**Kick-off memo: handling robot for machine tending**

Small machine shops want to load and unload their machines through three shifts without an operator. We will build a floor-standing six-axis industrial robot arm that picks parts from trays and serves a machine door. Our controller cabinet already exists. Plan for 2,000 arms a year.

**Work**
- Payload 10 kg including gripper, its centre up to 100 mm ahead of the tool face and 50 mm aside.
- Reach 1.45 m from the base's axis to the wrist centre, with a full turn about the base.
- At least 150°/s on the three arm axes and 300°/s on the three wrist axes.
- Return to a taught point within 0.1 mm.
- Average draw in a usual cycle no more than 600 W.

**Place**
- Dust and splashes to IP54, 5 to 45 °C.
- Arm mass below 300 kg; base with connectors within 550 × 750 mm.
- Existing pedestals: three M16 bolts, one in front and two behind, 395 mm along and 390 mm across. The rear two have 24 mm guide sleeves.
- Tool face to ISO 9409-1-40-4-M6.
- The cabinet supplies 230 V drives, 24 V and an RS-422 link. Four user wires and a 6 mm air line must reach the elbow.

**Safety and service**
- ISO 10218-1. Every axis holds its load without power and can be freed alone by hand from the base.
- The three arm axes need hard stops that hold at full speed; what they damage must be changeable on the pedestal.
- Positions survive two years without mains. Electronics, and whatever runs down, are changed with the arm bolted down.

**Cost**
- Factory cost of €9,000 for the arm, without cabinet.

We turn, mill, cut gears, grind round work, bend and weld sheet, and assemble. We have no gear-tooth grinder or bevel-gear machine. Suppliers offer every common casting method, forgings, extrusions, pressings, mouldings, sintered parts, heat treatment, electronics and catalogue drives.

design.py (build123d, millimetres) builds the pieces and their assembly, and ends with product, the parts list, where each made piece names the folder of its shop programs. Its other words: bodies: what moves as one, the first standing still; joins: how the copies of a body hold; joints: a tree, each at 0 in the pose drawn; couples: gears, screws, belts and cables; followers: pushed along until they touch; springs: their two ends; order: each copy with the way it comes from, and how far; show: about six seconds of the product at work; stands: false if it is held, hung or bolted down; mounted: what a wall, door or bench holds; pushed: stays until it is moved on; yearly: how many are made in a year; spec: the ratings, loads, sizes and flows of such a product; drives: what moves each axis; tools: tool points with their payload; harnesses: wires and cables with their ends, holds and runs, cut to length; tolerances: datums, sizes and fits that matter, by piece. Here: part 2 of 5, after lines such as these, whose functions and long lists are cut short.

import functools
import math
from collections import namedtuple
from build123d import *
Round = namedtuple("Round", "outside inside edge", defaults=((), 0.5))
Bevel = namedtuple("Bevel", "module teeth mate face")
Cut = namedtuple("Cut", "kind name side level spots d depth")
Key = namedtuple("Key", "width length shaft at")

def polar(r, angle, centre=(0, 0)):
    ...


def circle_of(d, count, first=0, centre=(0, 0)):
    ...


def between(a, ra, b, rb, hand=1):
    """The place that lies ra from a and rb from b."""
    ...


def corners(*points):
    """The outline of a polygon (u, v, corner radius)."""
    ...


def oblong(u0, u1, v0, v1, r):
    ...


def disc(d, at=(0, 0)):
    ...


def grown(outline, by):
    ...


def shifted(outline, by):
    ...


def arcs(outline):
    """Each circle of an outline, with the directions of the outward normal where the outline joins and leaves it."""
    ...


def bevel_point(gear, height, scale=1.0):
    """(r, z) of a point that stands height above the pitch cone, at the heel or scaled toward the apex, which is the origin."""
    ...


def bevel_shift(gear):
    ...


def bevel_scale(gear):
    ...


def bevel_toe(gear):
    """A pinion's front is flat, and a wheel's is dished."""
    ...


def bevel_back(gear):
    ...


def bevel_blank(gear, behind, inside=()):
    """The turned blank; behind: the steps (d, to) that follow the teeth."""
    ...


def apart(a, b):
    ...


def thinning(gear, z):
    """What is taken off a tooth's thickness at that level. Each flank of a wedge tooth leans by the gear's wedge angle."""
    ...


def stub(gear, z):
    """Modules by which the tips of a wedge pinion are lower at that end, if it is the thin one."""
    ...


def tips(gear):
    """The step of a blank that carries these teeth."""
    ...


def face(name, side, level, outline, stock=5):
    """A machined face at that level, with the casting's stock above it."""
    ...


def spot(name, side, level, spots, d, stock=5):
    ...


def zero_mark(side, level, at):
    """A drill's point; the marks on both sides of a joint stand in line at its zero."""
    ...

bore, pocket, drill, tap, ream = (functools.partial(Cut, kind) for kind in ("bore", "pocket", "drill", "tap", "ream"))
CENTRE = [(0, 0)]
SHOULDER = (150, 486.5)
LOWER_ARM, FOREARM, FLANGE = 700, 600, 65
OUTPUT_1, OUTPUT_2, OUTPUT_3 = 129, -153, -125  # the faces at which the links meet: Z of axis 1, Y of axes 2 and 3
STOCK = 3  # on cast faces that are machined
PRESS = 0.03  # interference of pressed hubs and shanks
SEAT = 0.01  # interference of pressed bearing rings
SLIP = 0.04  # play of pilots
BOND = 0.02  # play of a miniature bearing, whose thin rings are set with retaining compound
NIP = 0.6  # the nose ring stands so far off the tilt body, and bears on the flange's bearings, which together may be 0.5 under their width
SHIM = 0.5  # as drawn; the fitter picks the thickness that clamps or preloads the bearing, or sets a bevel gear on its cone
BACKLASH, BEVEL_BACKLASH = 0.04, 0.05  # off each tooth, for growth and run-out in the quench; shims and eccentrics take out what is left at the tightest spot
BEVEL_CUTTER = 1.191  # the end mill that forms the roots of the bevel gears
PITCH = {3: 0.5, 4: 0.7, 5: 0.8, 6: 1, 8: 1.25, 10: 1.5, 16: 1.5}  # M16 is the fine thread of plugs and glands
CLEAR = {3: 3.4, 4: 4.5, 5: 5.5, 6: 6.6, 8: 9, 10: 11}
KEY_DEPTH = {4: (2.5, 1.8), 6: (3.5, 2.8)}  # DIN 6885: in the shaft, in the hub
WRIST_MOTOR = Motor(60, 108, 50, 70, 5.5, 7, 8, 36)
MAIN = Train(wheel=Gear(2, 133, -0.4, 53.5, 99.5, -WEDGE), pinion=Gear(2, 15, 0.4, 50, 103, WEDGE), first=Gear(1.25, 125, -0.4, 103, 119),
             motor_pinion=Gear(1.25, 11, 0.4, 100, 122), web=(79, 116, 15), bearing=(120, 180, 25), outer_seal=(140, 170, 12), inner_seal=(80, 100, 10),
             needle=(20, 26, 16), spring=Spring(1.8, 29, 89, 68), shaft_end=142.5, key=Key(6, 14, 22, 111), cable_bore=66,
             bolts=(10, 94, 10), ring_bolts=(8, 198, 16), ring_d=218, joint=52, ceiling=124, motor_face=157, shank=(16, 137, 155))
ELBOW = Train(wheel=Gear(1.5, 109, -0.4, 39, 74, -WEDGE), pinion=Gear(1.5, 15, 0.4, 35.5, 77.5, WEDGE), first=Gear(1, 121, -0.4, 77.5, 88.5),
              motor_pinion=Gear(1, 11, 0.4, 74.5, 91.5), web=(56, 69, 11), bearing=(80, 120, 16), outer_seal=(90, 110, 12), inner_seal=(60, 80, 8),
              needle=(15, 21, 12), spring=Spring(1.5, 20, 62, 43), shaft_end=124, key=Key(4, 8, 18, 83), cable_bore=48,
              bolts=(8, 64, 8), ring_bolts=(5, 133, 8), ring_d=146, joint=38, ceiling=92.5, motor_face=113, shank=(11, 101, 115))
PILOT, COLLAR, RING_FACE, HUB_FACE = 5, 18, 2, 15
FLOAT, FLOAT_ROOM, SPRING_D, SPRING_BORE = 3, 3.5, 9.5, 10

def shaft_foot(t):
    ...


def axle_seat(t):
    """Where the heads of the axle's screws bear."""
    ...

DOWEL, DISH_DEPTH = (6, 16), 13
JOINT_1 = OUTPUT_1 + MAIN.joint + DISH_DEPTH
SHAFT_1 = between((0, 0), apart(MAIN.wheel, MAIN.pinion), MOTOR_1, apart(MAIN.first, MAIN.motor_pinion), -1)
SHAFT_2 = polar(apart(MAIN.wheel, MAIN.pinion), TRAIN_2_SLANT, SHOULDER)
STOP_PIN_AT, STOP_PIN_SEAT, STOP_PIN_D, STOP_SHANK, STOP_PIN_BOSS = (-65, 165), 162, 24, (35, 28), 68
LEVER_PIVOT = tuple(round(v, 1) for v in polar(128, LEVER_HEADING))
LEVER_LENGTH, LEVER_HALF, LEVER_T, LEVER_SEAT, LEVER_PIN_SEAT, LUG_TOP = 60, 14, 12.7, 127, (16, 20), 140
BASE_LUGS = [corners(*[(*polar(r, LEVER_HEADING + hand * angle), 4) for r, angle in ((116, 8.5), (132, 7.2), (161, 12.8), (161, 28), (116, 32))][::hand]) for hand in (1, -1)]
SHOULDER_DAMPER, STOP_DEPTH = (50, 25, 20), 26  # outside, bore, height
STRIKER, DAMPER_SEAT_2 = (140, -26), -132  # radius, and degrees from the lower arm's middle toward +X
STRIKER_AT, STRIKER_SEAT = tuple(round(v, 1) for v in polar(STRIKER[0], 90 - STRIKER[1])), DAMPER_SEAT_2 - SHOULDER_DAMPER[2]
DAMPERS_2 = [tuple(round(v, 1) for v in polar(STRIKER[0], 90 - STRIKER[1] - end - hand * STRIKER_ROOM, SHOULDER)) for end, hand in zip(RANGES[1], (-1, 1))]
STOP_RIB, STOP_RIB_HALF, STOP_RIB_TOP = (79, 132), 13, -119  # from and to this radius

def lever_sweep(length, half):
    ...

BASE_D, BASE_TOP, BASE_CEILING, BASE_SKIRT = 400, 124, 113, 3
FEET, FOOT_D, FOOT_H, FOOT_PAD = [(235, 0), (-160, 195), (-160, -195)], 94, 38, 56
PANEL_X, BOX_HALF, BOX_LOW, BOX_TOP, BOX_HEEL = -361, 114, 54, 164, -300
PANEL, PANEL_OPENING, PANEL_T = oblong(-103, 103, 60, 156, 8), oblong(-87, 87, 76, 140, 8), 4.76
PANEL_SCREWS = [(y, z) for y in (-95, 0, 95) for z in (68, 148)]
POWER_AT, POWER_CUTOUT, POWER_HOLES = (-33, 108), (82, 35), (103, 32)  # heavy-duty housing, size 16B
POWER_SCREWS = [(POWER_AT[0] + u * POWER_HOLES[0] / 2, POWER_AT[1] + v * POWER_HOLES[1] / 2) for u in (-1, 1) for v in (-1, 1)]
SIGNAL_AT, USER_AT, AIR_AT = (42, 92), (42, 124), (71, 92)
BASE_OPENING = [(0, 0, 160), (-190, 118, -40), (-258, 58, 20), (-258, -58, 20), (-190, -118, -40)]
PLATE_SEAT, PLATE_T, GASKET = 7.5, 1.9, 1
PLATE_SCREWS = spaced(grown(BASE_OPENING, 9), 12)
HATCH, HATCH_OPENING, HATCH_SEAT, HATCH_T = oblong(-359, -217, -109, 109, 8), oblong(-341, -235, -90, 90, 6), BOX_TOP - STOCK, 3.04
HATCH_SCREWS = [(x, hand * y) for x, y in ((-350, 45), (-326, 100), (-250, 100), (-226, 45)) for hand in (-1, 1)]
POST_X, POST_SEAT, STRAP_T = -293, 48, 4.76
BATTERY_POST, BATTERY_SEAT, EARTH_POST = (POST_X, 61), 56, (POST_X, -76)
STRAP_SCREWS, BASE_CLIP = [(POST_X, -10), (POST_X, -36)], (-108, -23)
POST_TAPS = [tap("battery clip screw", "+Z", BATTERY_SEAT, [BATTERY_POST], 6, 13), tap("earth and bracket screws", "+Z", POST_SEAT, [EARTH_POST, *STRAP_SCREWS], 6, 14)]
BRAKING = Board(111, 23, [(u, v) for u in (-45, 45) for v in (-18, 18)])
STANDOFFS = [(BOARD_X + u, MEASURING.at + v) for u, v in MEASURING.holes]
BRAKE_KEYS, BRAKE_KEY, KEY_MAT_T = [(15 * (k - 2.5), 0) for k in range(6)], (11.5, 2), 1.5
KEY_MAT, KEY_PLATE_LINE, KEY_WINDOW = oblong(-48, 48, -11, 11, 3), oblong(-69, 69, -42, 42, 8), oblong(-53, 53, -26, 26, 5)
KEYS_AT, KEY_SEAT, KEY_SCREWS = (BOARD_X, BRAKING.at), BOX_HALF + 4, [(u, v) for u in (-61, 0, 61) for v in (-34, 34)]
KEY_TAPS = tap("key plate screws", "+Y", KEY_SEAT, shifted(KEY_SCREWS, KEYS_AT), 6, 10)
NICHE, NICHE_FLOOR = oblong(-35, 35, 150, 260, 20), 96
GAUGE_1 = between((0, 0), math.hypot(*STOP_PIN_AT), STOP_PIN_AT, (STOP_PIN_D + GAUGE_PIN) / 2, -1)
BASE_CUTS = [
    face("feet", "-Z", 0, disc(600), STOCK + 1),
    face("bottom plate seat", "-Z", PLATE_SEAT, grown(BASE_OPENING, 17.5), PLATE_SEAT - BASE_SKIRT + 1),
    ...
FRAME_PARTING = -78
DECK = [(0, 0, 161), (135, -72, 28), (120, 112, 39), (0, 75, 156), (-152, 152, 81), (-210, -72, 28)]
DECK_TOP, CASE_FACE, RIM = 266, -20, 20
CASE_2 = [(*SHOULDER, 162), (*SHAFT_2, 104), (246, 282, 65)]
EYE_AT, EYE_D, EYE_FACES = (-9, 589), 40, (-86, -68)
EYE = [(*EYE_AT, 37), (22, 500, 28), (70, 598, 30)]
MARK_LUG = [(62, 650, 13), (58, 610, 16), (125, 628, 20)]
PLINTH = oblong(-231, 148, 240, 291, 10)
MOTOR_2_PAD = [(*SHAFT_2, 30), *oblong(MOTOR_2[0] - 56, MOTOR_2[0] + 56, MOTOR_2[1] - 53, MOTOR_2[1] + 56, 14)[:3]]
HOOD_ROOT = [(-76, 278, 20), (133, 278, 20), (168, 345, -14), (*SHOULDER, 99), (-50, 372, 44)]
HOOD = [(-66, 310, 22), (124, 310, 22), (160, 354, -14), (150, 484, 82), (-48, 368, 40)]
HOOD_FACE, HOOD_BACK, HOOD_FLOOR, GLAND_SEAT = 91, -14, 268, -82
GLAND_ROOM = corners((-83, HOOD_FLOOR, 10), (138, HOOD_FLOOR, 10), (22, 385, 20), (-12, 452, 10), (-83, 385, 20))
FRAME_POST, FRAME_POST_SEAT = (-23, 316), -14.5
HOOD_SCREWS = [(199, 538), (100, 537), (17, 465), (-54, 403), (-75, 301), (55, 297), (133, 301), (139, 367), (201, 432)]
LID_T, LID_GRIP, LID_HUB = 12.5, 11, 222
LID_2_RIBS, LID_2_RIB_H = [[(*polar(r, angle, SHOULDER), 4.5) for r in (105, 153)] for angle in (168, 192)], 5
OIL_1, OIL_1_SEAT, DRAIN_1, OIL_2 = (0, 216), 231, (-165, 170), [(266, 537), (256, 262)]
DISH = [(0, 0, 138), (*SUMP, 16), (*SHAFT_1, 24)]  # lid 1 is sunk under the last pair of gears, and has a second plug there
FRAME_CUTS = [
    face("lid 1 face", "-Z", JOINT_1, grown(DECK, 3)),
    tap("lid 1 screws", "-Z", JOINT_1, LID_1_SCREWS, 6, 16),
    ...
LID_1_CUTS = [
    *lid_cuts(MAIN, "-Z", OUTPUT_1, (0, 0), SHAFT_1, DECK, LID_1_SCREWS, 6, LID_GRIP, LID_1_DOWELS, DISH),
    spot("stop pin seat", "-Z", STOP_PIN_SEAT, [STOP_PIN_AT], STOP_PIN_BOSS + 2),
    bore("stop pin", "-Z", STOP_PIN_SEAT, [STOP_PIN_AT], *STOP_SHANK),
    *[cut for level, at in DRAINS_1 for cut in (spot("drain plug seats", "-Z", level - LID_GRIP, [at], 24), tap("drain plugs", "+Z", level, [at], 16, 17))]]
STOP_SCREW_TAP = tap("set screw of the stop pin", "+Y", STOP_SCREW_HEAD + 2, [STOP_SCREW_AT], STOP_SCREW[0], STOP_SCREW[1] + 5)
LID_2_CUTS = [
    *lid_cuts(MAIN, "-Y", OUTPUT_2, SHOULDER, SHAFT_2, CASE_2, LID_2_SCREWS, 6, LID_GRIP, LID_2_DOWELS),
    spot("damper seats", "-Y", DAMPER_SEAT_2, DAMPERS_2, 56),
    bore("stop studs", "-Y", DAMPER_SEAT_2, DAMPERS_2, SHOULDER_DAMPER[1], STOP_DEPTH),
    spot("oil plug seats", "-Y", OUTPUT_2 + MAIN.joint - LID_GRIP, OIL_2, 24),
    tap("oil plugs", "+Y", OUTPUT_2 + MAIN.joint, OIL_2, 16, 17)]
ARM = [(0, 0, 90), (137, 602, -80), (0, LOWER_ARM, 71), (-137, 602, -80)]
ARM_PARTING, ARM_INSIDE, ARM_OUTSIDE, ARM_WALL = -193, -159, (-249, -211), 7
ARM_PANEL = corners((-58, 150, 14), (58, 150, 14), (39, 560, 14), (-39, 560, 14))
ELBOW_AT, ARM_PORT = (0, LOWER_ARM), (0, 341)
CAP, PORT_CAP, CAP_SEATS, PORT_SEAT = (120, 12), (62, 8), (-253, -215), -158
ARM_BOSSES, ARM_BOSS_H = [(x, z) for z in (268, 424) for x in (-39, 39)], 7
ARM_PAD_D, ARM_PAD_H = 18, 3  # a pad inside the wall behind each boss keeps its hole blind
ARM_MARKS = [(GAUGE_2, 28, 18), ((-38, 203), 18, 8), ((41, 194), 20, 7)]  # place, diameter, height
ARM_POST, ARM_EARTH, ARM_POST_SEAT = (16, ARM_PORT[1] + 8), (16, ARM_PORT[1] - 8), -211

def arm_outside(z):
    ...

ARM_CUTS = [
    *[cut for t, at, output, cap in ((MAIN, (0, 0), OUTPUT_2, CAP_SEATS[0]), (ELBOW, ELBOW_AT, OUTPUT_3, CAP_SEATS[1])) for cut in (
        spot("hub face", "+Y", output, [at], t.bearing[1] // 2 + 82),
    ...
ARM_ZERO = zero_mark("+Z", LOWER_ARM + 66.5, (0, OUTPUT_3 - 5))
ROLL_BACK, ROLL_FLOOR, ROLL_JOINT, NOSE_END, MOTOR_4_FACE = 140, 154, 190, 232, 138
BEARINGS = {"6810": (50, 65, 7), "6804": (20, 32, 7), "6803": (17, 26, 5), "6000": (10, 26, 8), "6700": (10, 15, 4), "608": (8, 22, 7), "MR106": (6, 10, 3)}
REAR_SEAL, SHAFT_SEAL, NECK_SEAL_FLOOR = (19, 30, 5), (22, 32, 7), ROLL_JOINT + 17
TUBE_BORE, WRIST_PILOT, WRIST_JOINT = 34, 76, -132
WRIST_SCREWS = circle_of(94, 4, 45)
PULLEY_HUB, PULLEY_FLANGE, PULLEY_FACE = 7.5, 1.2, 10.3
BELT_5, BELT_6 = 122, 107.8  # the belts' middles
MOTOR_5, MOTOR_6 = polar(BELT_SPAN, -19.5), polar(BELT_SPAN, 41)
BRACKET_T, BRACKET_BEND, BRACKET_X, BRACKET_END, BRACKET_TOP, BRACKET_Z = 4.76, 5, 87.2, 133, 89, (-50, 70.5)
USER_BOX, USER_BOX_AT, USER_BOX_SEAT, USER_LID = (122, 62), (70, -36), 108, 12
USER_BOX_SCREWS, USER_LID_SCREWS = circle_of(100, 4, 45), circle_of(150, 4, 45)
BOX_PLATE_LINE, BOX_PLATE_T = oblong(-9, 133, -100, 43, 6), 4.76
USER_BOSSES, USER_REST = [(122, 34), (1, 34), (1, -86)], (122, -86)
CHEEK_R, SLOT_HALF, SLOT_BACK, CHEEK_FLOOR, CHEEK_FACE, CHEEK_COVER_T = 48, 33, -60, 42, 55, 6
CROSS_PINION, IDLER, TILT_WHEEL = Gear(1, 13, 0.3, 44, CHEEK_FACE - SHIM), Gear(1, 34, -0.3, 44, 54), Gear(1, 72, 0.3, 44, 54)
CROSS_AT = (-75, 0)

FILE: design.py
# The idler stands off the line of its mates, on an eccentric sleeve on an eccentric pin. The two throws are drawn square to each other:
# between them they open or close each mesh by itself, by 0.15 of centre distance
IDLER_AT = between((0, 0), apart(IDLER, TILT_WHEEL), CROSS_AT, apart(IDLER, CROSS_PINION), -1)
# The bevel gears' teeth are milled from bar and not lapped, as the shop has no machine for bevel gears
PINION_5, WHEEL_5 = Bevel(1.5, 15, 33, 6), Bevel(1.5, 33, 15, 6)
PINION_6, WHEEL_6 = Bevel(1.5, 11, 18, 4), Bevel(1.5, 18, 11, 4)
FLANGE_PINION, FLANGE_WHEEL = Bevel(2, 15, 22, 9), Bevel(2, 22, 15, 9)  # 190 MPa at the root and 900 MPa on the flank at the rated torque
CROSS_KEY, SPUR_KEY, FLANGE_KEY = Key(4, 8, 12, 16.2), Key(4, 8, 12, 49), Key(4, 12, 12, 20)
CROSS_END, CROSS_SEAT, CROSS_BEARINGS, END_WASHER = 11.5, 21.5, (BEARINGS["6804"], BEARINGS["608"]), (4.3, 15, 1.5)
CROSS_SHAFT = Round([(CROSS_KEY.shaft + SEAT, CROSS_END, CROSS_SEAT), (20 + SEAT, CROSS_SEAT, CROSS_SEAT + 7), (22, CROSS_SEAT + 7, CROSS_SEAT + 8.2, 22), (11, CROSS_SEAT + 8.2, CROSS_PINION.start), tips(CROSS_PINION),
                     (8 - SEAT, CROSS_PINION.end, CHEEK_FACE + 7)], edge=0.3)  # the outer journal is g6, and slides into the cover's bearing
CROSS_TAP = tap("wheel screw", "-Z", CROSS_END, CENTRE, 4, 11.5)
WHEEL_5_SHAPE, WHEEL_6_SHAPE = (bevel_blank(gear, [(20, CROSS_SEAT - SHIM)], [(CROSS_KEY.shaft, bevel_toe(gear), CROSS_SEAT - SHIM)]) for gear in (WHEEL_5, WHEEL_6))
IDLER_NEEDLE, CHEEK_DOWEL, CHEEK_DOWEL_AT, CHEEK_DOWEL_DEPTH = (15, 21, 12), (4, 10), (43, 0), 7.5
IDLER_SHAPE = Round([(26, CHEEK_FLOOR + 0.2, IDLER.start), tips(IDLER), (26, IDLER.end, CHEEK_FACE - 0.2)], [(IDLER_NEEDLE[1], CHEEK_FLOOR + 0.2, CHEEK_FACE - 0.2)], 0.3)
ECCENTRIC, THROW, PIN_SPIGOT, PIN_HEAD, PIN_SLOT, PIN_SCREW_SEAT, SLEEVE_FLATS = 0.6, 45, (8, 3), (13, 57, 62.5), (2.5, 1.5), 58.5, 13
PIN_AT, PIN_ENDS = (IDLER_AT[0] - 2 * polar(ECCENTRIC, THROW)[0], IDLER_AT[1]), (CHEEK_FLOOR - PIN_SPIGOT[1], PIN_HEAD[2])
SLEEVE_BORE = 10
PIN_JOURNAL = (SLEEVE_BORE - SEAT, CHEEK_FLOOR + 0.3, PIN_HEAD[1])
IDLER_PIN = Round([(PIN_SPIGOT[0] - SEAT, PIN_ENDS[0], PIN_HEAD[1]), (PIN_HEAD[0] - SEAT, PIN_HEAD[1], PIN_SCREW_SEAT, PIN_HEAD[0] - SEAT), (PIN_HEAD[0] - SEAT, PIN_SCREW_SEAT, PIN_HEAD[2])],
                  [(CLEAR[4], PIN_ENDS[0], PIN_SCREW_SEAT, CLEAR[4]), (7.5, PIN_SCREW_SEAT, PIN_ENDS[1], 7.5)], 0.3)
IDLER_SLEEVE = Round([(IDLER_NEEDLE[0], CHEEK_FLOOR, PIN_HEAD[1])], edge=0.3)
SLEEVE_CHEEKS = [[(x, hand * (SLEEVE_FLATS / 2 + 3.3), 3.3) for x in (-6, 6)] for hand in (-1, 1)]
TILT_HALF, TILT_R, TILT_BARREL, TILT_NOSE, TILT_BEARING = 31, 32, 34, 48, BEARINGS["6810"]
TILT_PILOT, TILT_SCREWS, TILT_SEAT, TILT_DOWEL, TILT_DOWEL_DEPTH = (24, 28), circle_of(38, 4, 45), 47, (0, 19), 9.5
TILT_WHEEL_SHAPE = Round([(TILT_PILOT[0] - SEAT, TILT_PILOT[1] + 0.5, TILT_HALF), (TILT_BEARING[0] + SEAT, TILT_HALF, CHEEK_FLOOR + SHIM), (54, CHEEK_FLOOR + SHIM, TILT_WHEEL.start), tips(TILT_WHEEL)])
TILT_WHEEL_CUTS = [pocket("screw heads", "+Z", TILT_WHEEL.end, TILT_SCREWS, 9.5, TILT_WHEEL.end - TILT_SEAT), drill("screw holes", "+Z", TILT_WHEEL.end, TILT_SCREWS, CLEAR[5], 23.5),
                   ream("dowel", "-Z", TILT_HALF, [TILT_DOWEL], DOWEL[0], 7)]  # blind, so that the pin is shut in
# A pair of angular contact bearings, back to back, carries the flange's pinion in the trunnion
PINION_BEARING, TRUNNION_D, TRUNNION_IN, TRUNNION_OUT = (15, 28, 7), 35, bevel_back(FLANGE_PINION) + SHIM, TILT_WHEEL.start - SHIM
TRUNNION_CIRCLE, TRUNNION_SEAT = 41, 40
TRUNNION_SCREWS = [polar(TRUNNION_CIRCLE / 2, angle) for angle in (60, 120, 240, 300)]
TRUNNION = Round([(TRUNNION_D - SEAT, TRUNNION_IN, TILT_HALF), (TILT_BEARING[0] + SEAT, TILT_HALF, CHEEK_FLOOR), (54, CHEEK_FLOOR, TRUNNION_OUT)],
                 [(PINION_BEARING[1] - SEAT, TRUNNION_IN, TRUNNION_IN + 7), (25, TRUNNION_IN + 7, TRUNNION_OUT - 7), (PINION_BEARING[1] - SEAT, TRUNNION_OUT - 7, TRUNNION_OUT)], 0.3)
TRUNNION_CUTS = [pocket("screw heads", "+Z", TRUNNION_OUT, TRUNNION_SCREWS, 6.5, TRUNNION_OUT - TRUNNION_SEAT), drill("screw holes", "+Z", TRUNNION_OUT, TRUNNION_SCREWS, CLEAR[3], 13)]
SPUR_WHEEL_SHAPE = Round([tips(TILT_WHEEL)], [(SPUR_KEY.shaft, TILT_WHEEL.start, TILT_WHEEL.end)], 0.3)
SPUR_WHEEL_CUTS = [drill("ways to the trunnion's screws", "+Z", TILT_WHEEL.end, circle_of(TRUNNION_CIRCLE, 6, -180 / FLANGE_PINION.teeth), 8, 10.5)]
FLANGE_PINION_SHAPE = bevel_blank(FLANGE_PINION, [(PINION_BEARING[0] + SEAT / 2, TILT_WHEEL.start), (SPUR_KEY.shaft + PRESS, TILT_WHEEL.end)])
FLANGE_HUB = (24, 26.5)
FLANGE_WHEEL_SHAPE = bevel_blank(FLANGE_WHEEL, [FLANGE_HUB], [(FLANGE_KEY.shaft, bevel_toe(FLANGE_WHEEL), FLANGE_HUB[1])])
# Two set screws press each hexagon onto the flats opposite, which lift only at twice the peak torque or more, so the joint has no play
HEX_5, HEX_6, HEX_PLAY = (14, 50, 73), (5, 74.5, 88), 0.03  # across flats; from and to, behind the cross axis
HEX_SCREWS = {HEX_5: (4, 4, 68, 68), HEX_6: (3, 3, 80.5, 84.5)}  # thread, length, levels
INPUT_BEARINGS, PINION_6_NEEDLE, PINION_6_BEARINGS = (29, 45), (8, 12, 8), (21, 55)
PINION_5_SHAPE = bevel_blank(PINION_5, [(19, INPUT_BEARINGS[0] - SHIM), (17 + SEAT, HEX_5[2])],
                             [(PINION_6_NEEDLE[1], bevel_toe(PINION_5), 29), (10.5, 29, PINION_6_BEARINGS[1], 10.5), (10 + BOND, PINION_6_BEARINGS[1], 58, 10 + BOND), (9, 58, HEX_5[2], 9)])
PINION_6_SHAPE = bevel_blank(PINION_6, [(PINION_6_NEEDLE[0], 30), (7.4, PINION_6_BEARINGS[1] - SHIM), (6 - BOND, HEX_6[1]), (5.8, HEX_6[2])])
INPUT_BORE, INPUT_SEAT, INPUT_SCREWS = 57, 51, circle_of(66.5, 3, 90)
INPUT_END = INPUT_SEAT + 12
INPUT_FLANGE = Round([(INPUT_BORE - SLIP, INPUT_BEARINGS[0], INPUT_SEAT), (WRIST_PILOT - SLIP, INPUT_SEAT, INPUT_END)],
                     [(26 - SEAT, INPUT_BEARINGS[0], 34), (23, 34, INPUT_BEARINGS[1]), (26 - SEAT, INPUT_BEARINGS[1], INPUT_END - SHAFT_SEAL[2]), (SHAFT_SEAL[1], INPUT_END - SHAFT_SEAL[2], INPUT_END)])
INPUT_CUTS = [pocket("screw heads", "+Z", INPUT_END, INPUT_SCREWS, 6.5, 8), drill("screw holes", "+Z", INPUT_END, INPUT_SCREWS, CLEAR[3], 12.5)]
# Both drive shafts are fast to the wrist and go in with it from the front; cones of 20 degrees lead the outer one through the seals' lips, and it floats in its rear bearing
OUTER_ENDS = (BELT_5 - PULLEY_FACE / 2 - PULLEY_FLANGE, FOREARM + CROSS_AT[0] - HEX_5[1] - 1.5)
INNER_ENDS = (BELT_6 - PULLEY_FACE / 2 - PULLEY_FLANGE - PULLEY_HUB, FOREARM + CROSS_AT[0] - HEX_6[1] - 1.5)
LEAD_IN, INNER_SHOULDER = (2.2, 3), OUTER_ENDS[0] + BEARINGS["6700"][2]
OUTER_SHAFT = Round([(REAR_SEAL[0] - LEAD_IN[0], OUTER_ENDS[0], OUTER_ENDS[0] + LEAD_IN[1], REAR_SEAL[0]), (REAR_SEAL[0], OUTER_ENDS[0] + LEAD_IN[1], ROLL_FLOOR - 7), (20 - SEAT / 2, ROLL_FLOOR - 7, ROLL_FLOOR + 2),
                     (SHAFT_SEAL[0] - 1, ROLL_FLOOR + 2, ROLL_FLOOR + 3.5, SHAFT_SEAL[0]), (SHAFT_SEAL[0], ROLL_FLOOR + 3.5, OUTER_ENDS[1] - LEAD_IN[1]),
                     (SHAFT_SEAL[0], OUTER_ENDS[1] - LEAD_IN[1], OUTER_ENDS[1], SHAFT_SEAL[0] - LEAD_IN[0])],
                    [(BEARINGS["6700"][1] - SEAT, OUTER_ENDS[0], INNER_SHOULDER), (HEX_5[0], INNER_SHOULDER, OUTER_ENDS[1] - 1.5, HEX_5[0]), (HEX_5[0], OUTER_ENDS[1] - 1.5, OUTER_ENDS[1], HEX_5[0] + 3)], 0.3)
INNER_SHAFT = Round([(10, INNER_ENDS[0], INNER_SHOULDER + 1), (12, INNER_SHOULDER + 1, INNER_ENDS[1])],
                    [(HEX_6[0], INNER_ENDS[0], INNER_ENDS[1] - 2, HEX_6[0]), (HEX_6[0], INNER_ENDS[1] - 2, INNER_ENDS[1], HEX_6[0] + 4)])
CHEEK_TAIL = [(-93, 13.5), (-93, -13.5)]
CHEEK = [(0, 0, CHEEK_R - 0.5), *[(*at, 7) for at in CHEEK_TAIL]]
CHEEK_PAD, CHEEK_PAD_T = oblong(-90, -30, -16, 16, 11), 10.5
CHEEK_SCREWS = [(22, 37), (22, -37), (-42, 29), (-42, -29), *CHEEK_TAIL]
WRIST_NECK = ((-122, oblong(-56.5, 56.5, -56.5, 56.5, 55)), (-24, oblong(-52, 52, -43, 43, 14)))
WRIST_RIB, WRIST_RIB_TOP = oblong(-129, -106, -6, 6, 5), 59
WRIST_SEAT, BEVEL_ROOM, BEVEL_DRUM = -117, (27, 18), 32
# The damper of axis 5 is a saddle on the fork's back; the tilt body's nose lands on one of its two slopes
TILT_DAMPER_HALF, TILT_DAMPER_EAR, TILT_DAMPER_SCREWS = 14, (29, 42, 3), [(0, -36), (0, 36)]
WRIST_CUTS = [
    spot("joint face", "-X", WRIST_JOINT, CENTRE, 124),
    pocket("input flange recess", "-X", WRIST_JOINT, CENTRE, WRIST_PILOT + 0.4, CROSS_AT[0] - INPUT_SEAT - WRIST_JOINT),
    bore("input flange seat", "-X", CROSS_AT[0] - INPUT_SEAT, CENTRE, INPUT_BORE, 28),
    tap("input flange screws", "-X", CROSS_AT[0] - INPUT_SEAT, [(u, -v) for u, v in INPUT_SCREWS], 3, 8),
    drill("wrist screws", "-X", WRIST_JOINT, WRIST_SCREWS, CLEAR[8], 16),
    *[cut for side, s in (("+Y", 1), ("-Y", -1)) for cut in (
        face("cheek face", side, s * CHEEK_FACE, grown(CHEEK, 4.5), 3),
        *[pocket("gear room", side, s * CHEEK_FACE, [(x, -s * y)], d, CHEEK_FACE - CHEEK_FLOOR) for (x, y), d in (((0, 0), 77), (IDLER_AT, 38.5), (CROSS_AT, 34))],
        *[face("screw recess", side, s * 24, corners(*[(x, z * k, 6) for x, z in ((WRIST_SEAT, 20), (-74, 28.5), (-28, 62), (WRIST_SEAT, 62))][::k]), 32) for k in (1, -1)],
        bore("tilt bearing", side, s * CHEEK_FLOOR, CENTRE, TILT_BEARING[1], TILT_BEARING[2]),
        pocket("trunnion clearance", side, s * CHEEK_FLOOR, CENTRE, TILT_BEARING[1] - 4, 11),
        bore("cross shaft bearing", side, s * CHEEK_FLOOR, [CROSS_AT], CROSS_BEARINGS[0][1], CHEEK_FLOOR - CROSS_SEAT),
        pocket("cross shaft clearance", side, s * CHEEK_FLOOR, [CROSS_AT], 29, CHEEK_FLOOR - BEVEL_ROOM[1] + 2),
        bore("idler pin", side, s * CHEEK_FLOOR, [(PIN_AT[0], -s * PIN_AT[1])], PIN_SPIGOT[0], PIN_SPIGOT[1] + 0.2),
        tap("idler pin screw", side, s * CHEEK_FLOOR, [(PIN_AT[0], -s * PIN_AT[1])], 4, 15),
        ream("cover dowel", side, s * CHEEK_FACE, [CHEEK_DOWEL_AT], CHEEK_DOWEL[0], CHEEK_DOWEL_DEPTH),
        tap("cover screws", side, s * CHEEK_FACE, CHEEK_SCREWS, 4, 10))]]
FORK_CUTS = [tap("damper screws", "+X", SLOT_BACK, TILT_DAMPER_SCREWS, 4, 9), zero_mark("+Z", CHEEK_R + 0.7, (0, SLOT_HALF + 3))]
CHEEK_GRIP = 4
CHEEK_CUTS = [
    face("joint face", "-Z", 0, grown(CHEEK, 3)),
    bore("cross shaft bearing", "-Z", 0, [CROSS_AT], CROSS_BEARINGS[1][1] - SEAT, CROSS_BEARINGS[1][2]),
    pocket("cross shaft clearance", "-Z", 0, [CROSS_AT], 17, CROSS_BEARINGS[1][2] + 0.5),
    pocket("idler sleeve", "-Z", 0, [PIN_AT], 18, PIN_HEAD[1] - CHEEK_FACE + 0.5),
    Cut("seat", "idler pin", "-Z", 0, [PIN_AT], PIN_HEAD[0], PIN_HEAD[2] - CHEEK_FACE + 0.3),
    ream("dowel", "-Z", 0, [CHEEK_DOWEL_AT], CHEEK_DOWEL[0], CHEEK_DOWEL[1] - CHEEK_DOWEL_DEPTH + 0.2),
    drill("screw holes", "-Z", 0, CHEEK_SCREWS, CLEAR[4], 5),
    spot("screw seats", "+Z", CHEEK_GRIP, CHEEK_SCREWS, 9, CHEEK_PAD_T - CHEEK_GRIP)]
# A matched pair of angular contact bearings, back to back, carries the flange; clamping their rings preloads them
FLANGE_BEARING, FLANGE_SEAL, NOSE_RING_SCREWS = (25, 42, 9), (30, 37, 4), circle_of(56, 6)
FLANGE_SEAT, TILT_PLUG_SEAT = TILT_NOSE - 2 * FLANGE_BEARING[2], -32
# The flange's wheel is wider than its bearings, which therefore lie in a sleeve
FLANGE_SLEEVE = Round([(49 - SEAT, FLANGE_SEAT - 4, TILT_NOSE - 1)], [(37, FLANGE_SEAT - 4, FLANGE_SEAT), (FLANGE_BEARING[1] + SEAT, FLANGE_SEAT, TILT_NOSE - 1)], 0.3)
TILT_CUTS = [
    spot("nose face", "+X", TILT_NOSE - NIP, CENTRE, 72),
    bore("main bearing", "+X", TILT_NOSE - NIP, CENTRE, 49, 2 * FLANGE_BEARING[2] + 4 - NIP),
    pocket("wheel room", "+X", TILT_NOSE, CENTRE, 46.5, TILT_NOSE - 6),
    pocket("pinion room", "+X", TILT_NOSE, CENTRE, 37, TILT_NOSE + 17),
    tap("nose ring screws", "+X", TILT_NOSE, NOSE_RING_SCREWS, 3, 8),
    spot("plug seat", "-X", TILT_PLUG_SEAT, CENTRE, 24, 3),
    tap("grease plug", "-X", TILT_PLUG_SEAT, CENTRE, 16, 18),
    *[face("side", side, s * TILT_HALF, oblong(-40, 62, -40, 40, 12)) for side, s in (("+Y", 1), ("-Y", -1))],
    bore("wheel pilot", "+Y", TILT_HALF, CENTRE, TILT_PILOT[0], TILT_HALF - TILT_PILOT[1]),
    tap("wheel screws", "+Y", TILT_HALF, TILT_SCREWS, 5, 10.5),
    ream("wheel dowel", "+Y", TILT_HALF, [(TILT_DOWEL[0], -TILT_DOWEL[1])], DOWEL[0], TILT_DOWEL_DEPTH),
    bore("trunnion", "-Y", -TILT_HALF, CENTRE, TRUNNION_D, 22),
    tap("trunnion screws", "-Y", -TILT_HALF, TRUNNION_SCREWS, 3, 8)]
TILT_ZEROS = [zero_mark("+Z", TILT_BARREL - 0.7, (0, TILT_HALF - 3)), zero_mark("+Z", TILT_R, (TILT_NOSE - 14, 0))]
NOSE_RING = Round([(62, TILT_NOSE, TILT_NOSE + 6)], [(FLANGE_SEAL[1], TILT_NOSE, TILT_NOSE + 4.8), (32, TILT_NOSE + 4.8, TILT_NOSE + 6)], 0.3)
NOSE_RING_CUTS = [drill("screw holes", "+Z", TILT_NOSE + 6, NOSE_RING_SCREWS, CLEAR[3], 7)]
FLANGE_SPACER = Round([(30, FLANGE_HUB[1] + SHIM, FLANGE_SEAT)], [(12.5, FLANGE_HUB[1] + SHIM, FLANGE_SEAT)], 0.3)
# Tool face to ISO 9409-1-40-4-M6
FLANGE_END = 13
TOOL_FLANGE = Round([(FLANGE_KEY.shaft + PRESS, FLANGE_END, FLANGE_SEAT + 1), (FLANGE_BEARING[0] + SEAT, FLANGE_SEAT + 1, TILT_NOSE), (FLANGE_SEAL[0], TILT_NOSE, 55), (50, 55, FLANGE)],
                    [(25, FLANGE - 6, FLANGE - 3, 25), (25, FLANGE - 3, FLANGE)])
FLANGE_CUTS = [tap("tool screws", "+Z", FLANGE, circle_of(40, 4, 45), 6, 12), ream("tool pin", "+Z", FLANGE, [(0, 20)], 6, 11), tap("wheel screw", "-Z", FLANGE_END, CENTRE, 4, 11.5),
               zero_mark("+Y", 25.6, (0, FLANGE - 7))]

# ---------------------------------------------------------------- sheet
GASKET_T, STANDOFF_HOLE = 1.2, 4.2
PANEL_CUTS = [tap("power socket", "+Z", PANEL_T, POWER_SCREWS, 4, 7), tap("sockets", "+Z", PANEL_T, [SIGNAL_AT, USER_AT, AIR_AT], 16, 9)]
BOTTOM_PLATE = (grown(BASE_OPENING, 16.5), PLATE_T, [(PLATE_SCREWS, CLEAR[6])])
BOARD_LID = (HATCH, HATCH_T, [(HATCH_SCREWS, CLEAR[6])])
KEY_PLATE = (KEY_PLATE_LINE, HATCH_T, [(KEY_SCREWS, CLEAR[6]), (BRAKE_KEYS, BRAKE_KEY[0] + 0.5)])
KEY_PLATE_CUTS = [drill("standoffs", "+Z", HATCH_T, BRAKING.holes, STANDOFF_HOLE, HATCH_T + 1)]
BOARD_LID_CUTS = [drill("standoffs", "+Z", HATCH_T, STANDOFFS, STANDOFF_HOLE, HATCH_T + 1)]
HARNESS_BRACKET = ([(*at, 10) for at in (*STRAP_SCREWS, BASE_CLIP)], STRAP_T, [(STRAP_SCREWS, CLEAR[6])])
HARNESS_BRACKET_CUTS = [tap("clip screw", "+Z", STRAP_T, [BASE_CLIP], 6, 7)]
BOX_PLATE = (BOX_PLATE_LINE, BOX_PLATE_T, [(USER_BOSSES, CLEAR[6])])
BOX_PLATE_CUTS = [tap("box screws", "+Z", BOX_PLATE_T, [(USER_BOX_AT[0] + u, USER_BOX_AT[1] + v) for u, v in USER_BOX_SCREWS], 5, 7)]
PANEL_BLANK = (PANEL, PANEL_T, [(PANEL_SCREWS, CLEAR[6])], [oblong(*[at + hand * size / 2 for at, size in zip(POWER_AT, POWER_CUTOUT) for hand in (-1, 1)], 2.5)])
# A gasket is its outline, its window, and its holes with their diameter
BOTTOM_GASKET = (BOTTOM_PLATE[0], grown(BASE_OPENING, 1.5), PLATE_SCREWS, 7)
PANEL_GASKET = (PANEL, grown(PANEL_OPENING, 1), PANEL_SCREWS, 7)
BOARD_LID_GASKET = (HATCH, grown(HATCH_OPENING, 1), HATCH_SCREWS, 7)
KEY_PLATE_GASKET = (KEY_PLATE_LINE, grown(KEY_WINDOW, 1), KEY_SCREWS, 7)
FRAME_COVER_GASKET = (grown(HOOD, -0.5), grown(HOOD, -18), HOOD_SCREWS, 6.6)
LEVER_CUTS = [drill("pivot", "+Z", LEVER_T, CENTRE, LEVER_PIN_SEAT[0] + 0.5, LEVER_T + 1)]
BRACKET_HOLES = (WRIST_MOTOR.spigot + 1.5, 7)  # wide, so that the belts can be tensioned
BRACKET_TAPS = tap("motor screws", "-X", BRACKET_X, [at for motor in (MOTOR_5, MOTOR_6) for at in circle_of(WRIST_MOTOR.circle, 4, 45, motor)], 4, 7)


# ================================================================ features
def plane(axis, level):
    return {"X": Plane.YZ.offset(level), "Y": Plane.XZ.offset(-level), "Z": Plane.XY.offset(level)}[axis[-1]]


def way(side):
    return Vector(*(int(side[0] + "1") * (side[1] == axis) for axis in "XYZ"))


def seat(side, level, at=(0, 0), turn=0):
    """A place on a face, with its z along that side."""
    flat = plane(side, level)
    return Plane(flat.from_local_coords(tuple(at)), flat.x_dir, way(side)).location * Rot(0, 0, turn)


def sketch(outline):
    if len(outline) == 1:
        return Face(Wire.make_circle(outline[0][2], Plane((*outline[0][:2], 0))))
    bows = [[polar(c[2], angle, c) for angle in (a, (a + b) / 2, b)] for c, a, b in arcs(outline)]
    return Face(Wire([edge for bow, after in zip(bows, bows[1:] + bows[:1]) for edge in (Edge.make_three_point_arc(*bow), Edge.make_line(bow[2], after[0]))]))


def lofted(axis, *sections, first=0, last=0):
    """A body along an axis through sections (level, outline); first and last round its end faces."""
    faces = [plane(axis, level) * sketch(outline) for level, outline in sections]
    with BuildPart() as body:
        if all(outline == sections[0][1] for _, outline in sections):
            extrude(faces[0], sections[-1][0] - sections[0][0], way("+" + axis[-1]))
        else:
            loft(faces, ruled=True)
        for end, radius in ((faces[0], first), (faces[-1], last)):
            if radius:
                fillet(min(body.faces().filter_by(GeomType.PLANE), key=lambda f: (f.center() - end.center()).length).edges(), radius)
    return body.part


def prism(axis, start, end, outline):
    with BuildPart() as body:
        extrude(plane(axis, start) * sketch(outline), end - start, way("+" + axis[-1]))
    return body.part


def drafted(axis, root, end, outline, angle=2, edge=0):
    """A boss that narrows from its root to its end."""
    return lofted(axis, (root, outline), (end, grown(outline, -abs(end - root) * math.tan(math.radians(angle)))), last=edge)


def parted(axis, start, parting, end, outline, angle=2, first=0, last=0):
    """A body that is widest at the parting and narrows to both ends."""
    ends = [(level, grown(outline, -abs(level - parting) * math.tan(math.radians(angle)))) for level in (start, end)]
    return lofted(axis, ends[0], (parting, outline), ends[1], first=first, last=last)


def revolved(points):
    with BuildPart() as body:
        with BuildSketch(Plane.XZ):
            Polygon(*points, align=None)
        revolve(axis=Axis.Z)
    return body.part


def contour(steps, edge, sense=1):
    """Points (r, z) along steps, with a chamfer on each standing corner of a plain step; sense is -1 in a bore."""
    points = []
    for k, (d, start, end, *far) in enumerate(steps):
        if far:
            ends = [(d / 2, start), (far[0] / 2, end)]
        else:
            before = (steps[k - 1][3:] or steps[k - 1])[0] if k else d - sense * 9
            after = steps[k + 1][0] if k + 1 < len(steps) else d - sense * 9
            a, b = (max(min(edge, sense * (d - other) / 2, (end - start) / 2.5), 0) for other in (before, after))
            ends = [(d / 2 - sense * a, start), (d / 2, start + a), (d / 2, end - b), (d / 2 - sense * b, end)]
        for p in ends:
            if not points or math.dist(p, points[-1]) > 1e-6:
                points.append(p)
    return points


def turned(shape):
    outside = contour(shape.outside, shape.edge)
    inside = contour(shape.inside, shape.edge, -1)
    if not inside or inside[0][1] > outside[0][1]:
        inside = [(0, outside[0][1]), (0, inside[0][1] if inside else outside[-1][1])] + inside
    return revolved(outside + inside[::-1])


def flank(module, teeth, shift, thin, short=0):
    """An involute flank of 20 degrees from root to tip: (radius, degrees from the tooth's middle)."""
    angle, pitch = math.radians(20), module * teeth / 2
    base, root, tip = pitch * math.cos(angle), pitch + module * (shift - 1.25), pitch + module * (shift + 1 - short)
    half = (math.pi / 2 + 2 * shift * math.tan(angle) - thin) / teeth + math.tan(angle) - angle
    low, high = (math.sqrt(max(r / base, 1.0005) ** 2 - 1) for r in (root + 0.1 * module, tip))
    rolls = [math.sqrt(low ** 2 + (high ** 2 - low ** 2) * f) for f in (0, 0.12, 0.35, 0.65, 1)]
    points = [(base * math.hypot(1, t), math.degrees(half - t + math.atan(t))) for t in rolls]
    return [(root, points[0][1] + math.degrees(0.04 * module / root))] + points


def tooth_outline(gear, z):
    side, step, edges = flank(gear.module, gear.teeth, gear.shift, thinning(gear, z) / gear.module, stub(gear, z)), 360 / gear.teeth, []
    runs = [(0, 3, 5)] if gear.teeth > 60 else [(0, 1), (1, 2, 3), (3, 4, 5)]
    for k in range(gear.teeth):
        up, down = ([(*polar(r, k * step + hand * a), z) for r, a in side] for hand in (-1, 1))
        spans = [[up[i] for i in run] for run in runs] + [[up[-1], down[-1]]] + [[down[i] for i in run[::-1]] for run in runs[::-1]]
        spans.append([down[0], (*polar(side[0][0], (k + 1) * step - side[0][1]), z)])
        edges += [Edge.make_line(*p) if len(p) == 2 else Edge.make_three_point_arc(*p) for p in spans]
    return Wire(edges)

def toothed(shape, gear):
    """A round piece with spur teeth on one of its steps."""
    pitch = gear.module * (gear.teeth / 2 + gear.shift)
    plain = [(pitch - 1.75 * gear.module if gear.start <= z <= gear.end and r > pitch else r, z) for r, z in contour(shape.outside, shape.edge)]
    with BuildPart() as body:
        if gear.wedge:
            add(Solid.make_loft([tooth_outline(gear, gear.start), tooth_outline(gear, gear.end)], ruled=True))
        else:
            extrude(Face(tooth_outline(gear, gear.start)), gear.end - gear.start, (0, 0, 1))
        add(revolved([(0, plain[0][1]), *plain, (0, plain[-1][1])]))
        if shape.inside:
            hole = contour(shape.inside, shape.edge, -1)
            add(revolved([(0, hole[0][1]), *hole, (0, hole[-1][1])]), mode=Mode.SUBTRACT)
    return body.part


def keyseat(key):
    with BuildPart() as slot:
        with BuildSketch(Plane.YZ.offset(key.shaft / 2 - KEY_DEPTH[key.width][0])):
            with Locations((0, key.at)):
                SlotOverall(key.length, key.width, rotation=90)
        extrude(amount=key.width)
    return slot.part


def keyway(key):
    return Solid.make_box(key.shaft / 2 + KEY_DEPTH[key.width][1], key.width, 400, Plane((0, -key.width / 2, -200)))


def cutter(cut):
    """What one hole of a table takes away, with its mouth at the origin."""
    r, depth, point = cut.d / 2, cut.depth, math.tan(math.radians(31))
    if cut.kind in ("tap", "ream"):
        pilot, floor = pilot_hole(cut)
        wall = [(r, 0), (r, -depth), (pilot / 2, -depth), (pilot / 2, -floor), (0, -floor - pilot / 2 * point)]
    elif cut.kind == "countersink":
        wall = [(r, 0), (r - depth, -depth), (0, -depth)]
    elif cut.kind == "bore":
        wall = [(r + 0.5, 0), (r, -0.5), (r, -depth), (0, -depth)]
    else:
        wall = [(r, 0), (r, -depth), (0, -depth - r * point * (cut.kind == "drill"))]
    return revolved([(0, 0), *wall][::-1])


def pilot_hole(cut):
    """Diameter and depth of the drilled hole under a thread or a reamed hole."""
    if cut.kind == "tap":
        return round(cut.d - PITCH[cut.d] + 0.01, 1), cut.depth + 2 * PITCH[cut.d]
    return cut.d - (0.2 if cut.d <= 13 else 0.5), cut.depth + 1


def machine(cuts):
    """Takes a table of faces and holes off the part being built."""
    holes = []
    for cut in cuts:
        if cut.kind == "face":
            add(prism(cut.side, cut.level, cut.level - cut.depth * int(cut.side[0] + "1"), cut.spots), mode=Mode.SUBTRACT)
        else:
            hole = cutter(cut)
            holes += [seat(cut.side, cut.level, at) * hole for at in cut.spots]
    add(holes, mode=Mode.SUBTRACT)


def bevel_gap(gear):
    """Half a tooth gap at the heel, from the middle of its root to above the tip: involute on the back cone, over a root as round as the cutter."""
    m, cone = gear.module, math.atan2(gear.teeth, gear.mate)
    virtual, shift, half = gear.teeth / math.cos(cone), bevel_shift(gear), BEVEL_CUTTER / 2 / bevel_scale(gear)
    side = [polar(r, 180 / virtual - a) for r, a in flank(m, virtual, shift, BEVEL_BACKLASH / m)[1:]]
    floor, rise = m * (virtual / 2 + shift - 1.3), half * math.cos(cone)
    root = [(floor + rise * (1 - u), half * v) for u, v in (polar(1, angle) for angle in (15, 50, 85))]
    side = root + [(u, v) for u, v in side if u > floor + rise and v > half] + [(side[-1][0] + 0.4 * m, side[-1][1] + 0.2 * m)]
    return [Vector(r, v, z) for (r, z), v in ((bevel_point(gear, u - m * virtual / 2), v) for u, v in side)]


def bevel_gear(shape, gear):
    """A blank with straight bevel teeth, whose lines all run to the origin."""
    side = bevel_gap(gear)
    gap = [Vector(p.X, -p.Y, p.Z) for p in side[::-1]] + side
    near, far = ([p * s for p in gap] for s in (0.8 * bevel_scale(gear), 1.25))
    walls = [(near[k - 1], near[k], far[k], far[k - 1]) for k in range(len(gap))]
    tool = Solid(Shell([Face(Wire.make_polygon(points)) for points in (near, far, *walls)]))
    with BuildPart() as body:
        add(turned(shape))
        with PolarLocations(0, gear.teeth, 180 / gear.teeth):
            add(tool, mode=Mode.SUBTRACT)
    return body.part


def pointed(shape, flats):
    """A pinion's blank with a cone on its tail, which leads the hexagon into its socket."""
    *steps, (d, start, end) = shape.outside
    return shape._replace(outside=[*steps, (d, start, end - 1.5), (d, end - 1.5, end, flats - 1)])


def hexagon(flats, start, end):
    with BuildPart() as body:
        with BuildSketch(Plane.XY.offset(start)):
            RegularPolygon(flats / 2, 6, major_radius=False)
        extrude(amount=end - start)
    return body.part


def rod(*steps):
    return turned(Round(steps, edge=0))


def bosses(axis, root, end, spots, d, angle=8, edge=2):
    return [drafted(axis, root, end, disc(d, at), angle, edge) for at in spots]


def cove(wall, axis, level, radius, within):
    """The blend at the foot of a wall that rises from that level; it runs out at the edge of an outline."""
    with BuildPart() as blend:
        add(wall)
        add(prism(axis, level - 20, level, disc(2000)))
        fillet(blend.edges(Select.NEW), radius)
        add(drafted(axis, level - 1, level + 0.8 * radius, within, 40), mode=Mode.INTERSECT)
    return blend.part


# ================================================================ castings: each is its skin, less its rooms, less its table of cuts
def base_skin():
    """A drum on three feet, with the connector box behind."""
    with BuildPart() as skin:
        add(drafted("Z", BASE_SKIRT, BASE_TOP + 1.5, disc(BASE_D), 3, 12))
        add([drafted("Z", BASE_TOP, OUTPUT_1 + STOCK, disc(174), 12), *[drafted("Z", BASE_TOP, LUG_TOP, lug, 3, 2) for lug in BASE_LUGS]])
        fillet(skin.edges(Select.NEW), 2.5)
        add(drafted("Z", BASE_TOP, LEVER_SEAT + STOCK, lever_sweep(LEVER_LENGTH - 22, LEVER_HALF - 1), 3))
        add(drafted("Z", BASE_TOP + 3, NICHE_FLOOR, NICHE, 3, 4), mode=Mode.SUBTRACT)
        for at in FEET:
            add(drafted("Z", BASE_SKIRT, FOOT_H + 2, [(*at, FOOT_D / 2), (at[0] / 3, at[1] / 3, 105)], 4, 6))
        add(bosses("Z", BASE_SKIRT, -STOCK, FEET, FOOT_PAD, edge=0))
        add(drafted("Z", BASE_SKIRT, BASE_TOP - 3, oblong(BOX_HEEL + 20, -100, 2 - BOX_HALF, BOX_HALF - 2, 14), 2, 8))
        add(lofted("Z", (BASE_SKIRT, oblong(BOX_HEEL, -205, -BOX_HALF - 1, BOX_HALF + 1, 10)), (BOX_LOW, oblong(PANEL_X - STOCK, -208, -BOX_HALF, BOX_HALF, 10)),
                   (BOX_TOP, oblong(PANEL_X - STOCK, -213, 2 - BOX_HALF, BOX_HALF - 2, 10)), last=5))
        # The key plate's pad slopes at 45 degrees below, where no cutter can break its edge
        pad = lambda y, margin: (y, shifted([(u, v + (y - KEY_SEAT) * (v < 0), r + margin) for u, v, r in KEY_PLATE_LINE], KEYS_AT))
        add(lofted("Y", pad(BOX_HALF - 10, 1.5), pad(KEY_SEAT + STOCK, 0.8)))
    return skin.part


def base_rooms():
    # Open below, with ribs under the hub and posts in the connector box
    sill, half, hub = PLATE_SEAT + 14, BOX_HALF - 12, OUTPUT_1 + axle_seat(MAIN) - STOCK
    with BuildPart() as rooms:
        add(lofted("Z", (sill, disc(BASE_D - 22)), (BASE_CEILING, disc(BASE_D - 32)), first=5, last=6))
        add(lofted("Y", *[(y, corners((BOX_HEEL - 4, sill + 1, 8), (-130, sill + 1, 8), (-130, BASE_CEILING - 2, 8), (-222, BASE_CEILING - 2, 14), (-224, BOX_TOP - 20, 8),
                                      (PANEL_X + 18, BOX_TOP - 20, 8), (PANEL_X + 18, BOX_LOW + 2, 8))) for y in (-half, half)], first=5, last=5))
        add(prism("Z", BASE_SKIRT - 1, sill + 6, BASE_OPENING))
        add(prism("X", PANEL_X - STOCK - 1, PANEL_X + 25, PANEL_OPENING))
        add(prism("Z", BOX_TOP - 30, BOX_TOP + 1, HATCH_OPENING))
        add(prism("Y", half - 6, KEY_SEAT + STOCK + 1, shifted(KEY_WINDOW, KEYS_AT)))
        add([drafted("Z", sill, BATTERY_SEAT, disc(25, BATTERY_POST), 3), drafted("Z", sill, POST_SEAT + STOCK, disc(21, EARTH_POST), 3),
             drafted("Z", sill, POST_SEAT, [(*at, 11) for at in STRAP_SCREWS], 3)], mode=Mode.SUBTRACT)
        add([lofted("Z", (hub, disc(128)), (BASE_CEILING + 1, disc(270))), drafted("Z", BASE_CEILING + 1, NICHE_FLOOR - 11, grown(NICHE, 11), 3, 10)], mode=Mode.SUBTRACT)
        add(prism("Z", hub - 1, OUTPUT_1 + STOCK + 1, disc(MAIN.cable_bore - 2 * STOCK)))
        add(bosses("Z", BASE_CEILING + 1, LEVER_SEAT - LEVER_PIN_SEAT[1] - 11, [LEVER_PIVOT, GAUGE_1], 34, 5, 0), mode=Mode.SUBTRACT)
        rib = prism("Y", -4.5, 4.5, corners((62, BASE_TOP, 3), (62, hub + 2, 3), (195, 45, 3), (195, BASE_TOP, 3)))
        with Locations(*[Rot(0, 0, angle) for angle in (-110, -30, 30, 70, 110)]):
            add(rib, mode=Mode.SUBTRACT)
    return rooms.part


def make_base():
    with BuildPart() as base:
        add(base_skin())
        add(base_rooms(), mode=Mode.SUBTRACT)
        machine([*BASE_CUTS, *POST_TAPS, KEY_TAPS])
    return base.part


def frame_skin():
    """The lying gear case of axis 1 and the standing one of axis 2, joined by the cable room."""
    low = JOINT_1 - STOCK
    with BuildPart() as skin:
        add(lofted("Z", (low - 8, DECK), (DECK_TOP, DECK), last=7).rotate(Axis((0, FRAME_PARTING, low), (1, 0, 0)), -1.1))
        split(bisect_by=Plane.XY.offset(low))
        add(parted("Y", OUTPUT_2 + MAIN.joint - STOCK, FRAME_PARTING, CASE_FACE, CASE_2, last=9))
        add([parted("Y", EYE_FACES[0], FRAME_PARTING, EYE_FACES[1], EYE, 4, 3, 3), parted("Y", EYE_FACES[0] - 1, FRAME_PARTING, EYE_FACES[1] + 6, MARK_LUG, 4, 3, 3)])
        add(parted("Y", GLAND_SEAT - 4, FRAME_PARTING, HOOD_FACE - 3, PLINTH, 1.1, 4, 4))
        add(lofted("Y", (GLAND_SEAT - 2, grown(HOOD_ROOT, -1)), (FRAME_PARTING, HOOD_ROOT), (CASE_FACE - 2, grown(HOOD_ROOT, -1.2)), (HOOD_FACE + STOCK, HOOD)))
        add(drafted("Y", CASE_FACE - 10, OUTPUT_2 + MAIN.motor_face + 2, MOTOR_2_PAD, 3, 3))
        add(drafted("Y", OIL_1_SEAT - 10, OIL_1_SEAT + 2, disc(36, OIL_1), 12, 1))
        add(cove(lofted("Y", (CASE_FACE - 2, grown(HOOD_ROOT, -1.6)), (HOOD_FACE + STOCK, grown(HOOD, -0.4))), "Y", CASE_FACE - 0.2, 12, grown(CASE_2, -8)))
        add(cove(prism("Z", DECK_TOP - 10, HOOD_FLOOR + 20, oblong(-300, 300, 0, HOOD_FACE - 3.4, 20)), "Z", DECK_TOP - 3.7, 8, corners((-226, 70, 9), (143, 70, 9), (140, 110, 9), (-223, 110, 9))))
    return skin.part


def frame_rooms():
    # Two oil rooms, and the dry room into which both hollow axles open
    with BuildPart() as rooms:
        add(lofted("Y", (HOOD_BACK, grown(HOOD_ROOT, -11)), (HOOD_FACE - 17, grown(HOOD, -7)), first=4, last=4))
        add(prism("Y", HOOD_FACE - 25, HOOD_FACE + STOCK + 1, grown(HOOD, -17)))
        add(lofted("Y", (GLAND_SEAT + 12, GLAND_ROOM), (HOOD_BACK + 8, grown(GLAND_ROOM, -2)), first=4))
        add(prism("Z", HOOD_FLOOR - 0.5, HOOD_FLOOR + 40, disc(98)))
        add(drafted("Y", GLAND_SEAT + 10, FRAME_POST_SEAT + STOCK, disc(25, FRAME_POST), 3), mode=Mode.SUBTRACT)
        add(lofted("Z", *[(OUTPUT_1 + s, grown(DECK, -RIM)) for s in (MAIN.joint - STOCK - 1, MAIN.ceiling)], last=3))
        add(lofted("Y", *[(OUTPUT_2 + s, grown(CASE_2, -RIM - 1)) for s in (MAIN.joint - STOCK - 1, MAIN.ceiling)], last=3))
    return rooms.part


def make_frame():
    with BuildPart() as frame:
        add(frame_skin())
        add(frame_rooms(), mode=Mode.SUBTRACT)
        machine(FRAME_CUTS)
    return frame.part


def lid_skin(t, axis, output, centre, shaft, outline, thick, hub):
    top, low = output + t.joint + STOCK, output + HUB_FACE - STOCK
    with BuildPart() as skin:
        add(drafted(axis, top, output + t.joint - thick, outline, 2, 3))
        add(drafted(axis, top - 5, low, disc(hub + 2, centre)))
        fillet(skin.edges(Select.NEW), 3)
        add(drafted(axis, top - 5, output + shaft_foot(t) - FLOAT_ROOM - 4.5, disc(t.needle[1] + 21, shaft), 8, 4))
        add(drafted(axis, low - 1, top + 1, disc(t.bearing[1] - 18, centre)), mode=Mode.SUBTRACT)
    return skin.part


def lid_1_skin():
    with BuildPart() as skin:
        add(lid_skin(MAIN, "Z", OUTPUT_1, (0, 0), SHAFT_1, grown(DISH, LID_T), LID_T, LID_HUB))
        add(drafted("Z", JOINT_1 + STOCK, JOINT_1 - LID_T, DECK, 2, 3))
        add(drafted("Z", STOP_PIN_SEAT + 24, STOP_PIN_SEAT - STOCK, disc(STOP_PIN_BOSS, STOP_PIN_AT), 5))
    return skin.part


def lid_1_room():
    with BuildPart() as room:
        add(drafted("Z", JOINT_1 + STOCK + 1, JOINT_1 - DISH_DEPTH + STOCK, grown(DISH, -STOCK), 2, 3))
        add(prism("Z", JOINT_1 - LID_T, JOINT_1, disc(MAIN.bearing[1] - 21)))
    return room.part


def make_gear_lid_1():
    with BuildPart() as lid:
        add(lid_1_skin())
        add(lid_1_room(), mode=Mode.SUBTRACT)
        machine([*LID_1_CUTS, STOP_SCREW_TAP])
    return lid.part


def lid_2_skin():
    outside = OUTPUT_2 + MAIN.joint - LID_T
    with BuildPart() as skin:
        add(lid_skin(MAIN, "Y", OUTPUT_2, SHOULDER, SHAFT_2, CASE_2, LID_T, LID_HUB))
        add(bosses("Y", OUTPUT_2 + MAIN.joint + STOCK, DAMPER_SEAT_2 - STOCK, DAMPERS_2, 50, 2, 0))
        add([drafted("Y", outside + 1, outside - LID_2_RIB_H, rib, 10, 1.5) for rib in LID_2_RIBS])
    return skin.part


def make_gear_lid_2():
    with BuildPart() as lid:
        add(lid_2_skin())
        machine(LID_2_CUTS)
    return lid.part


def arm_body(wall):
    """The beam of the lower arm, or the room that lies a wall inside it."""
    line, lean = grown(ARM, -wall), (ARM_OUTSIDE[0] - ARM_OUTSIDE[1]) / LOWER_ARM
    with BuildPart() as beam:
        add(lofted("Y", (ARM_INSIDE - 1.5 * wall, grown(line, -4)), (ARM_PARTING, line), (ARM_PARTING - 80, grown(line, -3)), first=5))
        split(bisect_by=Plane((0, ARM_OUTSIDE[0] + wall, 0), z_dir=(0, 1, lean)), keep=Keep.TOP)
        fillet(beam.faces().filter_by(GeomType.PLANE).sort_by(lambda f: f.normal_at().Y)[0].edges(), 12 - wall)
    return beam.part


def arm_skin():
    with BuildPart() as skin:
        add(arm_body(0))
        add(drafted("Y", ARM_INSIDE + 1, ARM_INSIDE - 3, ARM_PANEL, 35), mode=Mode.SUBTRACT)
        fillet(skin.edges(Select.NEW), 3)
        add([drafted("Y", ARM_INSIDE - 4, OUTPUT_2 + STOCK, disc(156), 5), drafted("Y", ARM_INSIDE - 14, OUTPUT_3 + STOCK, disc(135, ELBOW_AT), 1.5)])
        add([drafted("Y", level + 20, level - STOCK, disc(138, at), 4) for at, level in zip(((0, 0), ELBOW_AT), CAP_SEATS)])
        add(drafted("Y", ARM_INSIDE - 5, PORT_SEAT + STOCK, disc(74, ARM_PORT), 10))
        fillet(skin.edges(Select.NEW), 3)
        add([drafted("Y", arm_outside(at[1]) + 3, round(arm_outside(at[1])) - ARM_BOSS_H, disc(27, at), 14, 1.5) for at in ARM_BOSSES])
        fillet(skin.edges(Select.NEW), 4)
        add([drafted("Y", ARM_INSIDE - 5, ARM_INSIDE - 3 + high, disc(d, at), 6, 2) for at, d, high in ARM_MARKS])
        add(parted("Y", ARM_PARTING - 6, ARM_PARTING, STRIKER_SEAT + STOCK, disc(48, STRIKER_AT), first=4))
        rib = lambda near: oblong(-STOP_RIB_HALF - 0.8, STOP_RIB_HALF + 0.8, LOWER_ARM - STOP_RIB[1], LOWER_ARM - near, 4)
        add([drafted("Y", ARM_INSIDE - 5, top, rib(near)) for top, near in ((STOP_RIB_TOP, STOP_RIB[0]), (OUTPUT_3 - 3, 55))])
    return skin.part


def arm_rooms():
    # The harness runs from hub to hub, and a port gives way to its clip
    with BuildPart() as rooms:
        add(arm_body(ARM_WALL))
        add([drafted("Y", ARM_INSIDE - 8, STRIKER_SEAT - STOP_DEPTH - 6, disc(54, STRIKER_AT), 10),
             drafted("Y", ARM_INSIDE - 8, ARM_INSIDE - 16, oblong(-70, 70, LOWER_ARM - STOP_RIB[1] - 14, LOWER_ARM - 50, 12), 30)], mode=Mode.SUBTRACT)
        for t, at, output, cap, pad in ((MAIN, (0, 0), OUTPUT_2, CAP_SEATS[0], 122), (ELBOW, ELBOW_AT, OUTPUT_3, CAP_SEATS[1], 140)):
            floor = output + axle_seat(t) - STOCK
            add([prism("Y", output, floor, disc(pad, at)), prism("Y", cap, cap + CAP[1] + 4, disc(134, at))], mode=Mode.SUBTRACT)
            add([prism("Y", cap - STOCK - 1, floor, disc(CAP[0] - 6, at)), prism("Y", floor - 1, output + STOCK + 1, disc(t.cable_bore - 2 * STOCK, at))])
        add(prism("Y", ARM_INSIDE - 15, PORT_SEAT + STOCK + 1, disc(PORT_CAP[0] - 5, ARM_PORT)))
        add(bosses("Y", ARM_POST_SEAT - 16, ARM_POST_SEAT + STOCK, [ARM_POST, ARM_EARTH], 19.5, 4, 0), mode=Mode.SUBTRACT)
        for at in ARM_BOSSES:
            wall = arm_outside(at[1]) + ARM_WALL
            add(drafted("Y", wall - 1, wall + ARM_PAD_H, disc(ARM_PAD_D, at), 45), mode=Mode.SUBTRACT)
    return rooms.part


def make_lower_arm():
    with BuildPart() as arm:
        add(arm_skin())
        add(arm_rooms(), mode=Mode.SUBTRACT)
        machine([*ARM_CUTS, ARM_ZERO])
    return arm.part
